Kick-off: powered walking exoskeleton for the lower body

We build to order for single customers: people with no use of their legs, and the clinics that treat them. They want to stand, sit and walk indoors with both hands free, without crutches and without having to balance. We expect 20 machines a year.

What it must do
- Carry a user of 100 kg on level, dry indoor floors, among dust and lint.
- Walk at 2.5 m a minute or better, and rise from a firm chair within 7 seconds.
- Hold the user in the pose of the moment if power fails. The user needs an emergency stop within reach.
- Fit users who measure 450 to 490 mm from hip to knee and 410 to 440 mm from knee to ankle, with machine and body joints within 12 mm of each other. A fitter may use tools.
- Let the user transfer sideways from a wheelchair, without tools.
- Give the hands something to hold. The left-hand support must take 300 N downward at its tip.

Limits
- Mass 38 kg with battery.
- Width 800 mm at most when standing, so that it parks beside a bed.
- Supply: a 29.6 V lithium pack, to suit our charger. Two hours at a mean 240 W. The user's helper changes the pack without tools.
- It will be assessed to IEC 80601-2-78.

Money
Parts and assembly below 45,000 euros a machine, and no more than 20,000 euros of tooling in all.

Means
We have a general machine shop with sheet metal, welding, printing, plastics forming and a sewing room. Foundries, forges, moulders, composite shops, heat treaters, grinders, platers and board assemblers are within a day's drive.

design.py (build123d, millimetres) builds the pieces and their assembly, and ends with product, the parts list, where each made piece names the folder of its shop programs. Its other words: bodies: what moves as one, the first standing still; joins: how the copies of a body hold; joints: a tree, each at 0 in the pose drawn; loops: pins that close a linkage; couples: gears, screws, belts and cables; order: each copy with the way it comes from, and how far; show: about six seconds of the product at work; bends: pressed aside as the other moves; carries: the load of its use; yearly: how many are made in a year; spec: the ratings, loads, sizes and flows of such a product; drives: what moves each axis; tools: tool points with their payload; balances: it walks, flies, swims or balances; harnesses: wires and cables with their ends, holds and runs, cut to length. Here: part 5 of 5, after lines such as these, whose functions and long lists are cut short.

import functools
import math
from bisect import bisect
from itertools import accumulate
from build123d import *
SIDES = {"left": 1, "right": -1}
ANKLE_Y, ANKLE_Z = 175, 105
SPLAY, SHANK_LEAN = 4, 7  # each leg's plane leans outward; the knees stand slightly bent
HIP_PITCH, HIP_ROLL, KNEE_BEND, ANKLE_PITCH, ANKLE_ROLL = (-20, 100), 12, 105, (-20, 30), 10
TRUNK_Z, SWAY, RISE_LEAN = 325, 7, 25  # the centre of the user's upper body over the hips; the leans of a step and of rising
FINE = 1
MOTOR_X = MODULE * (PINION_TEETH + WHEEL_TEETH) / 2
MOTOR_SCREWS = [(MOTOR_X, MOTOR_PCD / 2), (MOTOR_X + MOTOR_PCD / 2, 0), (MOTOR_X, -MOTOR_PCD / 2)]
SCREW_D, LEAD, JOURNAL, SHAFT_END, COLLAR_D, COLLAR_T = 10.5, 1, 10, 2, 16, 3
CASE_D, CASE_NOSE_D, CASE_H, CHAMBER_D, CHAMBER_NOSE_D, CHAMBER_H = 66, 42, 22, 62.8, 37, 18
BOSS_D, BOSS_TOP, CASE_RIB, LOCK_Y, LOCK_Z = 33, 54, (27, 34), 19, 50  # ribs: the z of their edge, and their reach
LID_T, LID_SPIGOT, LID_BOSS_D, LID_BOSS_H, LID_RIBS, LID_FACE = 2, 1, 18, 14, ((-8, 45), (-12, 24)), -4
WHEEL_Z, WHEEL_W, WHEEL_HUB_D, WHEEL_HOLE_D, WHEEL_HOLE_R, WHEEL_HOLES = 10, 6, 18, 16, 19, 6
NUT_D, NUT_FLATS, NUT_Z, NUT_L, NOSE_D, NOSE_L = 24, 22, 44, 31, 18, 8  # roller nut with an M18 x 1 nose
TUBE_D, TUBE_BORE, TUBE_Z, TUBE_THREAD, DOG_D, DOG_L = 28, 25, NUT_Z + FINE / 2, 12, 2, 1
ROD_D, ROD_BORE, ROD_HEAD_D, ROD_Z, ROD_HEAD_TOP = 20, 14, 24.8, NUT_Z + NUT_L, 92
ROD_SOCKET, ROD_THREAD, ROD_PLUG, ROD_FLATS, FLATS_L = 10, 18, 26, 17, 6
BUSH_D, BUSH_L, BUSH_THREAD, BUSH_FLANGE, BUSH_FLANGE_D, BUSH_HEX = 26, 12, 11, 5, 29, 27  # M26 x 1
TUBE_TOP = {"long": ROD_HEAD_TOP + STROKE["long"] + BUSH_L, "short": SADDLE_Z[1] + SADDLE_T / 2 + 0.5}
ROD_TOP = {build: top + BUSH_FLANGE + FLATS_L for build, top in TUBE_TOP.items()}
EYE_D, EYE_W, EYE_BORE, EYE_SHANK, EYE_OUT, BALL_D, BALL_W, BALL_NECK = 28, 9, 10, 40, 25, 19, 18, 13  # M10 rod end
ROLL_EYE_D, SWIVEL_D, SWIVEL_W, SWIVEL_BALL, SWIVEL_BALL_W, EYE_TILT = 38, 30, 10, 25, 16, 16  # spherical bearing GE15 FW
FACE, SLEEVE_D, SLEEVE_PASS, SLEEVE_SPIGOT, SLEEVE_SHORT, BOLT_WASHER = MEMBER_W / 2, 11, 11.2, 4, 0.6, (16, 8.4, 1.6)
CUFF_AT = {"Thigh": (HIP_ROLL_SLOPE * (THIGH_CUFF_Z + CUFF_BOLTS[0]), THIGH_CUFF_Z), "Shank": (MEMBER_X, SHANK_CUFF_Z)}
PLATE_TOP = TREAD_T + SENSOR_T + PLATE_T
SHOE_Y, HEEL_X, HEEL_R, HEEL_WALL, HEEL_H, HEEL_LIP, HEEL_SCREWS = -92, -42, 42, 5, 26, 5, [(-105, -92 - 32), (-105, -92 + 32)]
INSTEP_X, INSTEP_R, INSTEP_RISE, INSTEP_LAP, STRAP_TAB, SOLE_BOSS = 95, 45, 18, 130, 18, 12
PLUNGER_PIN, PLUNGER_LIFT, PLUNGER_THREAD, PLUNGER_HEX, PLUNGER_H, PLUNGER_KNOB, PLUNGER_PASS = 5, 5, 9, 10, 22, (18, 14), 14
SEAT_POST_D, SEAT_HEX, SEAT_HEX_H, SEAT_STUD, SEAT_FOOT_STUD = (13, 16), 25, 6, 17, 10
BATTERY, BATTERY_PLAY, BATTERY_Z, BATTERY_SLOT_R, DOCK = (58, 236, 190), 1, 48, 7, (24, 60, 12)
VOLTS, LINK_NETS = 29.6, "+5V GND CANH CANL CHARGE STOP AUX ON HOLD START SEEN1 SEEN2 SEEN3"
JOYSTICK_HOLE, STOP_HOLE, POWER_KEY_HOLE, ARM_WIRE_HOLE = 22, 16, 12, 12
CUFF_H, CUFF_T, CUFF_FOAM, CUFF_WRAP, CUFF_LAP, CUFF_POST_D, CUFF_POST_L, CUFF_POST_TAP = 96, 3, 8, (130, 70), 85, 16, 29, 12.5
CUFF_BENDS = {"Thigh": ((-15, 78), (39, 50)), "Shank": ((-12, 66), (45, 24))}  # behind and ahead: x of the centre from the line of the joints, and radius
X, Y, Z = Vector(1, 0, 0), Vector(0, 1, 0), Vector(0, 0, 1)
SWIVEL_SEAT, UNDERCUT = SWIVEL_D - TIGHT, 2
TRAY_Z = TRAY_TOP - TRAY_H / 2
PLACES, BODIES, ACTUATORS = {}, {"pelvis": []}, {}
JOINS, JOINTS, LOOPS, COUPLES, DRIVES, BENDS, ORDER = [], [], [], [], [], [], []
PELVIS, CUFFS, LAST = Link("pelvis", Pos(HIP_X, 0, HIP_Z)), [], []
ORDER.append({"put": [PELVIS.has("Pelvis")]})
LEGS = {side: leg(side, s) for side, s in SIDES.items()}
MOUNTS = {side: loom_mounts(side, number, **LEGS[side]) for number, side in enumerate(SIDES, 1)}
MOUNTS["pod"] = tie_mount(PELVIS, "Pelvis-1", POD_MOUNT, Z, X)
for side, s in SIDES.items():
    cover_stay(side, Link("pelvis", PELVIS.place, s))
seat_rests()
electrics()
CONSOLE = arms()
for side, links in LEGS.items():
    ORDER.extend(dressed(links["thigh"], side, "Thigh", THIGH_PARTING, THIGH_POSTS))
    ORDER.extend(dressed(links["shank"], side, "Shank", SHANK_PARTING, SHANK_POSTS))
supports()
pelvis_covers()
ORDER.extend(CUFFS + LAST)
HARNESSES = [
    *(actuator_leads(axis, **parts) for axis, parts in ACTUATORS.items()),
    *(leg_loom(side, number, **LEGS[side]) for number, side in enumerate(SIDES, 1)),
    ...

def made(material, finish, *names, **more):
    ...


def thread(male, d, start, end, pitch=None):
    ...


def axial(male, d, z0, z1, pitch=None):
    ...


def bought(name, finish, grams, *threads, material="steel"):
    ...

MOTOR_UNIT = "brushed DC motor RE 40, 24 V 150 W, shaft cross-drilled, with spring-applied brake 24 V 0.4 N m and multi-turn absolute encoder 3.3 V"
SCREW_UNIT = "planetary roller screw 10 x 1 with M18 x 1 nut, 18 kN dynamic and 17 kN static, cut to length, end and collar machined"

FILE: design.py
BEARING_UNIT, EYE_UNIT = "thrust ball bearing 51100, 10 kN dynamic and 14 kN static", "high-misalignment rod end M10 male, 10 bore, 18 degrees"
SWIVEL_UNIT = "PTFE-lined spherical plain bearing GE15 FW, 16 degrees"
PLUNGER_UNIT = "sprung index plunger M8 with pull knob, 5 mm pin, 5 mm stroke"
DOCK_UNIT = "battery blade connector, 2 poles, 40 A, with leads"
BLACK, GLOSS, CLOTH = "#1b1b1d plastic", "#232326 plastic", "#161617 fabric"
PIECES = {
    **made("aluminium A356", "black paint", "Pelvis"),
    **made("aluminium 7075-T6", "black anodised", "Hip bracket", "Hip head", "Roll head", "Left knee fork", "Right knee fork", "Left knee lever", "Right knee lever", "Foot upright",
           "Hip pitch anchor", "Hip roll anchor", "Knee anchor", "Ankle pitch anchor", "Ankle roll anchor", "Gearcase", "Gearcase lid", "Seat post"),
    **made("aluminium 7075-T6", "dark grey anodised", "Gear wheel", "Push rod", "Short push rod"),
    **made("aluminium 6061-T6", "black anodised", "Left thigh tube", "Right thigh tube", "Shank tube", "Outer tube", "Short outer tube", "Cuff post", "Thigh cuff", "Shank cuff", "Strap bush",
           "Left harness plate", "Right harness plate", "Harness eyelet", "Foot deck"),
    **made("aluminium 6061-T6", "aluminium", "Left foot plate", "Right foot plate", "Board saddle", "Stop sleeve"),
    **made("aluminium 7075-T6", "aluminium", "Crush sleeve", "Thigh crush sleeve", "Hip collar", "Ankle collar"),
    **made("aluminium 6061-T6", "black paint", "Left arm", "Right arm"),
    **made("aluminium 5052-H32", "aluminium", "Chassis plate", "Battery tray"),
    **made("aluminium 5052-H32", "black anodised", "Control panel", "Cover stay"),
    **made("alloy steel 42CrMo4", "blackened steel", "Pinion", "Joint cross", "Hip pin", "Ankle pin", "Clevis pin", "Lever pin", "Roll eye",
           "Dowel sleeve", "Tongue sleeve", "Thigh dowel sleeve", "Thigh tongue sleeve"),
    **made("steel C45", "blackened steel", "Knee pin"),
    **made("stainless steel 303", "stainless steel", "Eye spacer", "End cap"),
    **made("phosphor bronze", "bronze", "Guide key", "Knee cap"),
    **made("acetal (POM)", BLACK, "Guide bush", "Heel cup", "Hip roll buffer", "Ankle roll buffer", "Ankle pitch buffer"),
    **made("resin", BLACK, "Control pod"),
    **made("ABS", GLOSS, "Rear cover", *(f"{side.title()} {name} cover" for side in SIDES for name in ("hip", "outer thigh", "inner thigh", "outer shank", "inner shank"))),
    **made("ABS", BLACK, "Backrest"),
    **made("rubber", "black rubber", "Tread", "Foot mat", "Eye cushion"),
    **made("foam", "black foam", "Back pad", "Belly pad", "Thigh cuff pad", "Shank cuff pad", "Arm pad", "Side pad", "Sling pad", "Crotch pad"),
    **made("leather", "black dyed", "Back pad cover", "Belly pad cover"),
    **made("fabric", CLOTH, "Seat sling", "Crotch strap", "Hip belt", "Belly strap", "Sling doubler", "Belt doubler",
           "Belt keeper", "Thigh strap", "Shank strap", "Thigh doubler", "Shank doubler", "Instep hook strap", "Instep loop strap"),
    **made("FR4", "green plastic", "Driver board", "Main board", "Power board"),
    "Motor": bought(MOTOR_UNIT, "blackened steel", 453, *(thread(False, 3, (x - MOTOR_X, y, CASE_H), (x - MOTOR_X, y, CASE_H + 5)) for x, y in MOTOR_SCREWS)),
    "Motor rotor": bought(MOTOR_UNIT, "steel", 27),
    "Brake": bought(MOTOR_UNIT, "zinc steel", 50),
    "Encoder": bought(MOTOR_UNIT, BLACK, 10, material="PA6"),
    "Roller screw": bought(SCREW_UNIT, "steel", 128, axial(True, JOURNAL, SHAFT_END, WHEEL_Z + 1, FINE)),
    "Short roller screw": bought(SCREW_UNIT, "steel", 76, axial(True, JOURNAL, SHAFT_END, WHEEL_Z + 1, FINE)),
    "Roller nut": bought(SCREW_UNIT, "steel", 85, axial(True, NOSE_D, ROD_Z, ROD_Z + NOSE_L, FINE)),
    "Thrust bearing outer": bought(BEARING_UNIT, "steel", 12),
    "Thrust bearing inner": bought(BEARING_UNIT, "steel", 7),
    "Journal bush": bought("PTFE-lined plain bearing ISO 3547, 10 x 12 x 4", "bronze", 1),
    "Bearing nut": bought("self-locking bearing nut M10 x 1, 16 across flats, 8 high", "blackened steel", 9, axial(False, JOURNAL, 0, WHEEL_Z - SHAFT_END, FINE)),
    "Cross pin": bought("coiled spring pin ISO 8750 2 x 8", "steel", 0.2),
    "Set screw": bought("dog-point set screw ISO 4028 M3 x 4", "blackened steel", 0.2, axial(True, 3, 0, 3)),
    "Stud bearing outer": bought(SWIVEL_UNIT, "steel", 18),
    "Stud bearing inner": bought(SWIVEL_UNIT, "chrome", 30),
    "Retaining ring": {**bought("single-turn spiral retaining ring for a 30 mm bore, light series", "steel", 1, material="spring steel"), "flexible": True},
    "Stud washer": bought("washer ISO 7092 M10", "zinc steel", 2),
    "Rod end": bought(EYE_UNIT, "zinc steel", 42, axial(True, 10, -EYE_D / 2 - 2, -EYE_SHANK)),
    "Rod end ball": bought(EYE_UNIT, "chrome", 17),
    "Wheel key": bought("parallel key DIN 6885 A 3 x 3 x 6", "steel", 0.4),
    "Rod wiper": bought("rod wiper ring 20 x 24 x 3", "black rubber", 0.7, material="rubber NBR"),
    "Lined bush": bought("PTFE-lined flanged plain bearing ISO 3547, 20 x 23 x 11.5", "bronze", 12),
    "Needle bearing": bought("full-complement drawn-cup needle roller bearing HN2020", "steel", 37),
    "Thrust washer": bought("PTFE-lined thrust washer 20 x 35 x 1.5", "bronze", 7),
    **{f"{side.title()} sole sensor": bought(f"pressure-sensing sole film with CAN node and 120 ohm terminator, 9 to 36 V, {side}", BLACK, 90, material="PET") for side in SIDES},
    "Battery": bought("lithium-ion battery pack 29.6 V 21 Ah with protection board, 40 A fuse, thermistor and charging socket", BLACK, 4070, thread(False, 6, (-BATTERY[0] / 2, 0, TRAY_Z - BATTERY_Z), (10 - BATTERY[0] / 2, 0, TRAY_Z - BATTERY_Z)), material="PC-ABS V0"),
    "Battery dock": bought(DOCK_UNIT, BLACK, 28, material="PA6-GF30 V0"),
    "Dock blade": bought(DOCK_UNIT, "brass", 1, material="brass"),
    "Rivet nut": {**bought("blind rivet nut M4, thin head, knurled", "zinc steel", 1.2, axial(False, 4, -0.5, -10)), "set": True},
    "Tie mount": bought("self-adhesive cable tie mount 19 x 19", BLACK, 0.8, material="PA6"),
    "Thumb screw": bought("knurled thumb screw M6 x 10", BLACK, 12, axial(True, 6, 0, -10)),
    "Joystick": bought("two-axis Hall joystick, 5 V, 22 mm bush", BLACK, 35, axial(True, JOYSTICK_HOLE, 0, -12, FINE), material="PA6"),
    "Joystick nut": bought("panel nut M22 x 1", "zinc steel", 4, axial(False, JOYSTICK_HOLE, 0, 3, FINE)),
    "Keypad": bought("self-adhesive three-key keypad with display, serial, 5 V", "dark grey plastic", 12, material="PC"),
    "Stop button": bought("emergency stop button, 16 mm, latching, two opening contacts, 48 V 1 A", "#7a1c18 plastic", 12, axial(True, STOP_HOLE, 0, -12, FINE), material="PA6"),
    "Stop button nut": bought("panel nut M16 x 1", "zinc steel", 2.5, axial(False, STOP_HOLE, 0, 3, FINE)),
    "Power button": bought("latching push-button switch, 12 mm, 48 V 2 A", BLACK, 8, axial(True, POWER_KEY_HOLE, 0, -12, FINE), material="PA6"),
    "Power button nut": bought("panel nut M12 x 1", "zinc steel", 1.5, axial(False, POWER_KEY_HOLE, 0, 3, FINE)),
    "Grip": bought("closed rubber grip for 25 mm tube, 100 long", "black rubber", 28, material="rubber"),
    "Arm cap": bought("rubber end cap for 25 mm tube", "black rubber", 10, material="rubber"),
    "Buckle": bought("side-release clip buckle with ladder locks, for 50 mm webbing", BLACK, 30, material="acetal (POM)"),
    "Harness buckle": bought("three-point harness clip buckle with ladder locks, for 50 and 25 mm webbing, 4 kN", BLACK, 55, material="PA6-GF30"),
    **{f"{name} {kind} tape": bought(f"polyamide {kind} tape, {size}", CLOTH, grams, material="fabric")
       for name, size, grams in (("Thigh", "90 x 143", 4), ("Shank", "90 x 122", 3.5), ("Instep", "25 x 105", 0.8)) for kind in ("hook", "loop")},
    "Taper washer": bought("square taper washer DIN 435 for M10", "zinc steel", 9),
    "Seat foot": bought("rubber buffer 40 x 10 on a steel plate, with M8 x 10 stud", "black rubber", 34, axial(True, 8, 0, SEAT_FOOT_STUD), material="rubber NR"),
    "Plunger body": bought(PLUNGER_UNIT, "blackened steel", 12, axial(True, 8, 0, -PLUNGER_THREAD)),
    "Plunger pin": bought(PLUNGER_UNIT, BLACK, 8),
    "Arm screw": bought("dog-point set screw ISO 4028 M8 x 12", "blackened steel", 3, axial(True, 8, 0, 8)),
    "Key magnet": {"bought": "MAGNET 4x2"},
    "Rod magnet": {"bought": "MAGNET 5x2"},
    "Dowel": {"bought": "ISO2338 8x16"},
    "Clinch nut": {"bought": "CLINCH M4"},
    "Tapping screw": {"bought": "TAPPING 2.9x9.5"},
    "Jam nut": {"bought": "ISO4035 M10"},
}
for name in PLACES:
    kind, _, size = name.rpartition(" ")
    if kind == "Standoff":
        d, length = map(int, size[1:].split("x"))
        PIECES[name] = bought(f"aluminium hexagon spacer {size}, male and female", "aluminium", round(length * d / 28, 1),
                              axial(True, d, 0, -6), axial(False, d, length, max(length - 10, 2)), material="aluminium")
    elif kind == "Spacer":
        length = int(size[3:])
        PIECES[name] = bought(f"aluminium hexagon spacer {size}, female at both ends", "aluminium", round(length / 9, 1),
                              axial(False, 4, 0, 10), axial(False, 4, length, length - 10), material="aluminium")
    elif standard := {"Screw": "ISO4762", "Button screw": "ISO7380", "Countersunk screw": "ISO10642", "Locknut": "ISO10511", "Washer": "ISO7089"}.get(kind):
        PIECES[name] = {"bought": f"{standard} {size}", "finish": "blackened steel"}
THREADS = {"Gearcase": [axial(False, TUBE_D, BOSS_TOP, NUT_Z - FINE, FINE)], "Gearcase lid": [axial(False, EYE_BORE, -LID_BOSS_H, LID_SPIGOT)],
           "Guide bush": [axial(True, BUSH_D, -BUSH_THREAD, -1.5 * FINE, FINE)], "Roll eye": [axial(True, EYE_BORE, -EYE_SHANK, -ROLL_EYE_D / 2 - UNDERCUT)]}
for build, tube, rod in (("long", "Outer tube", "Push rod"), ("short", "Short outer tube", "Short push rod")):
    THREADS[tube] = [axial(True, TUBE_D, TUBE_Z, TUBE_Z + TUBE_THREAD, FINE), axial(False, BUSH_D, TUBE_TOP[build], TUBE_TOP[build] - BUSH_L, FINE)]
    THREADS[rod] = [axial(False, NOSE_D, ROD_Z, ROD_Z + ROD_SOCKET, FINE), axial(False, EYE_BORE, ROD_TOP[build], ROD_TOP[build] - ROD_THREAD)]
for name, threads in THREADS.items():
    PIECES[name]["threads"] = threads


# A user of 100 kg: what holds trunk, thighs, shanks and feet, and their centres of mass
USER = [{"on": "Seat sling-1", "at": PELVIS.point(0, 0, TRUNK_Z), "payload_kg": 68}]
for number, (side, links) in enumerate(LEGS.items(), 1):
    USER += [{"on": f"{name} cuff-{number}", "at": links[name.lower()].point(0, -FACE - CUFF_POST_L - CUFF_BENDS[name][0][1], CUFF_AT[name][1]), "payload_kg": kg}
             for name, kg in (("Thigh", 10), ("Shank", 4.5))]
    USER += [{"on": f"{side.title()} foot plate-1", "at": links["foot"].point(INSTEP_X / 2, SHOE_Y, PLATE_TOP - ANKLE_Z), "payload_kg": 1.5}]


def stance(sway=0, left=(0, 0), right=(0, 0), lean=0):
    """Both legs' joints from each leg's hip and knee bend, with the soles level; sway brings the pelvis over the right foot, and lean tips it forward."""
    move = {}
    for side, (hip, knee) in zip(SIDES, (left, right)):
        roll = sway * SIDES[side]
        move |= {f"{side} hip pitch": hip, f"{side} knee": knee, f"{side} ankle pitch": knee - hip + lean, f"{side} hip roll": roll, f"{side} ankle roll": -roll}
    return move


SEATED = (HIP_PITCH[1], KNEE_BEND - SHANK_LEAN)
product = {
    "name": "Self-supporting walking exoskeleton",
    "yearly": 20,
    "pieces": PIECES,
    "bodies": BODIES,
    "joins": JOINS,  # every metal thread without a locknut is also set with thread locker
    "joints": JOINTS,
    "loops": LOOPS,
    "couples": COUPLES,
    "bends": BENDS,
    # Ratings hold for the standing pose; seated, a hip gives 140 N m without end and a knee 205 N m
    "drives": DRIVES,
    "harnesses": HARNESSES,
    "order": ORDER,
    "balances": True,
    "tools": USER,
    "carries": [{"on": [part["on"]], "newtons": round(9.81 * part["payload_kg"])} for part in USER],
    "spec": {"grams": 38000, "volts": VOLTS, "watts": 240, "run_hours": 2, "loads": [{"on": "Left arm-1", "newtons": 300, "way": -Z, "at": PLACES["Grip"][0].position}]},
    "show": [{"move": move, "seconds": seconds} for move, seconds in (
        (stance(SWAY), 0.5), (stance(SWAY, (36, 46)), 0.7), (stance(SWAY, (15, 0), (4, 14)), 0.7), (stance(-SWAY, (17, 34), (-17, 0)), 0.7),
        (stance(-SWAY, (0, 0), (36, 46)), 0.8), (stance(-SWAY), 0.6), (stance(), 0.4), (stance(0, SEATED, SEATED, RISE_LEAN), 1.7), (stance(), 1.7))],
}
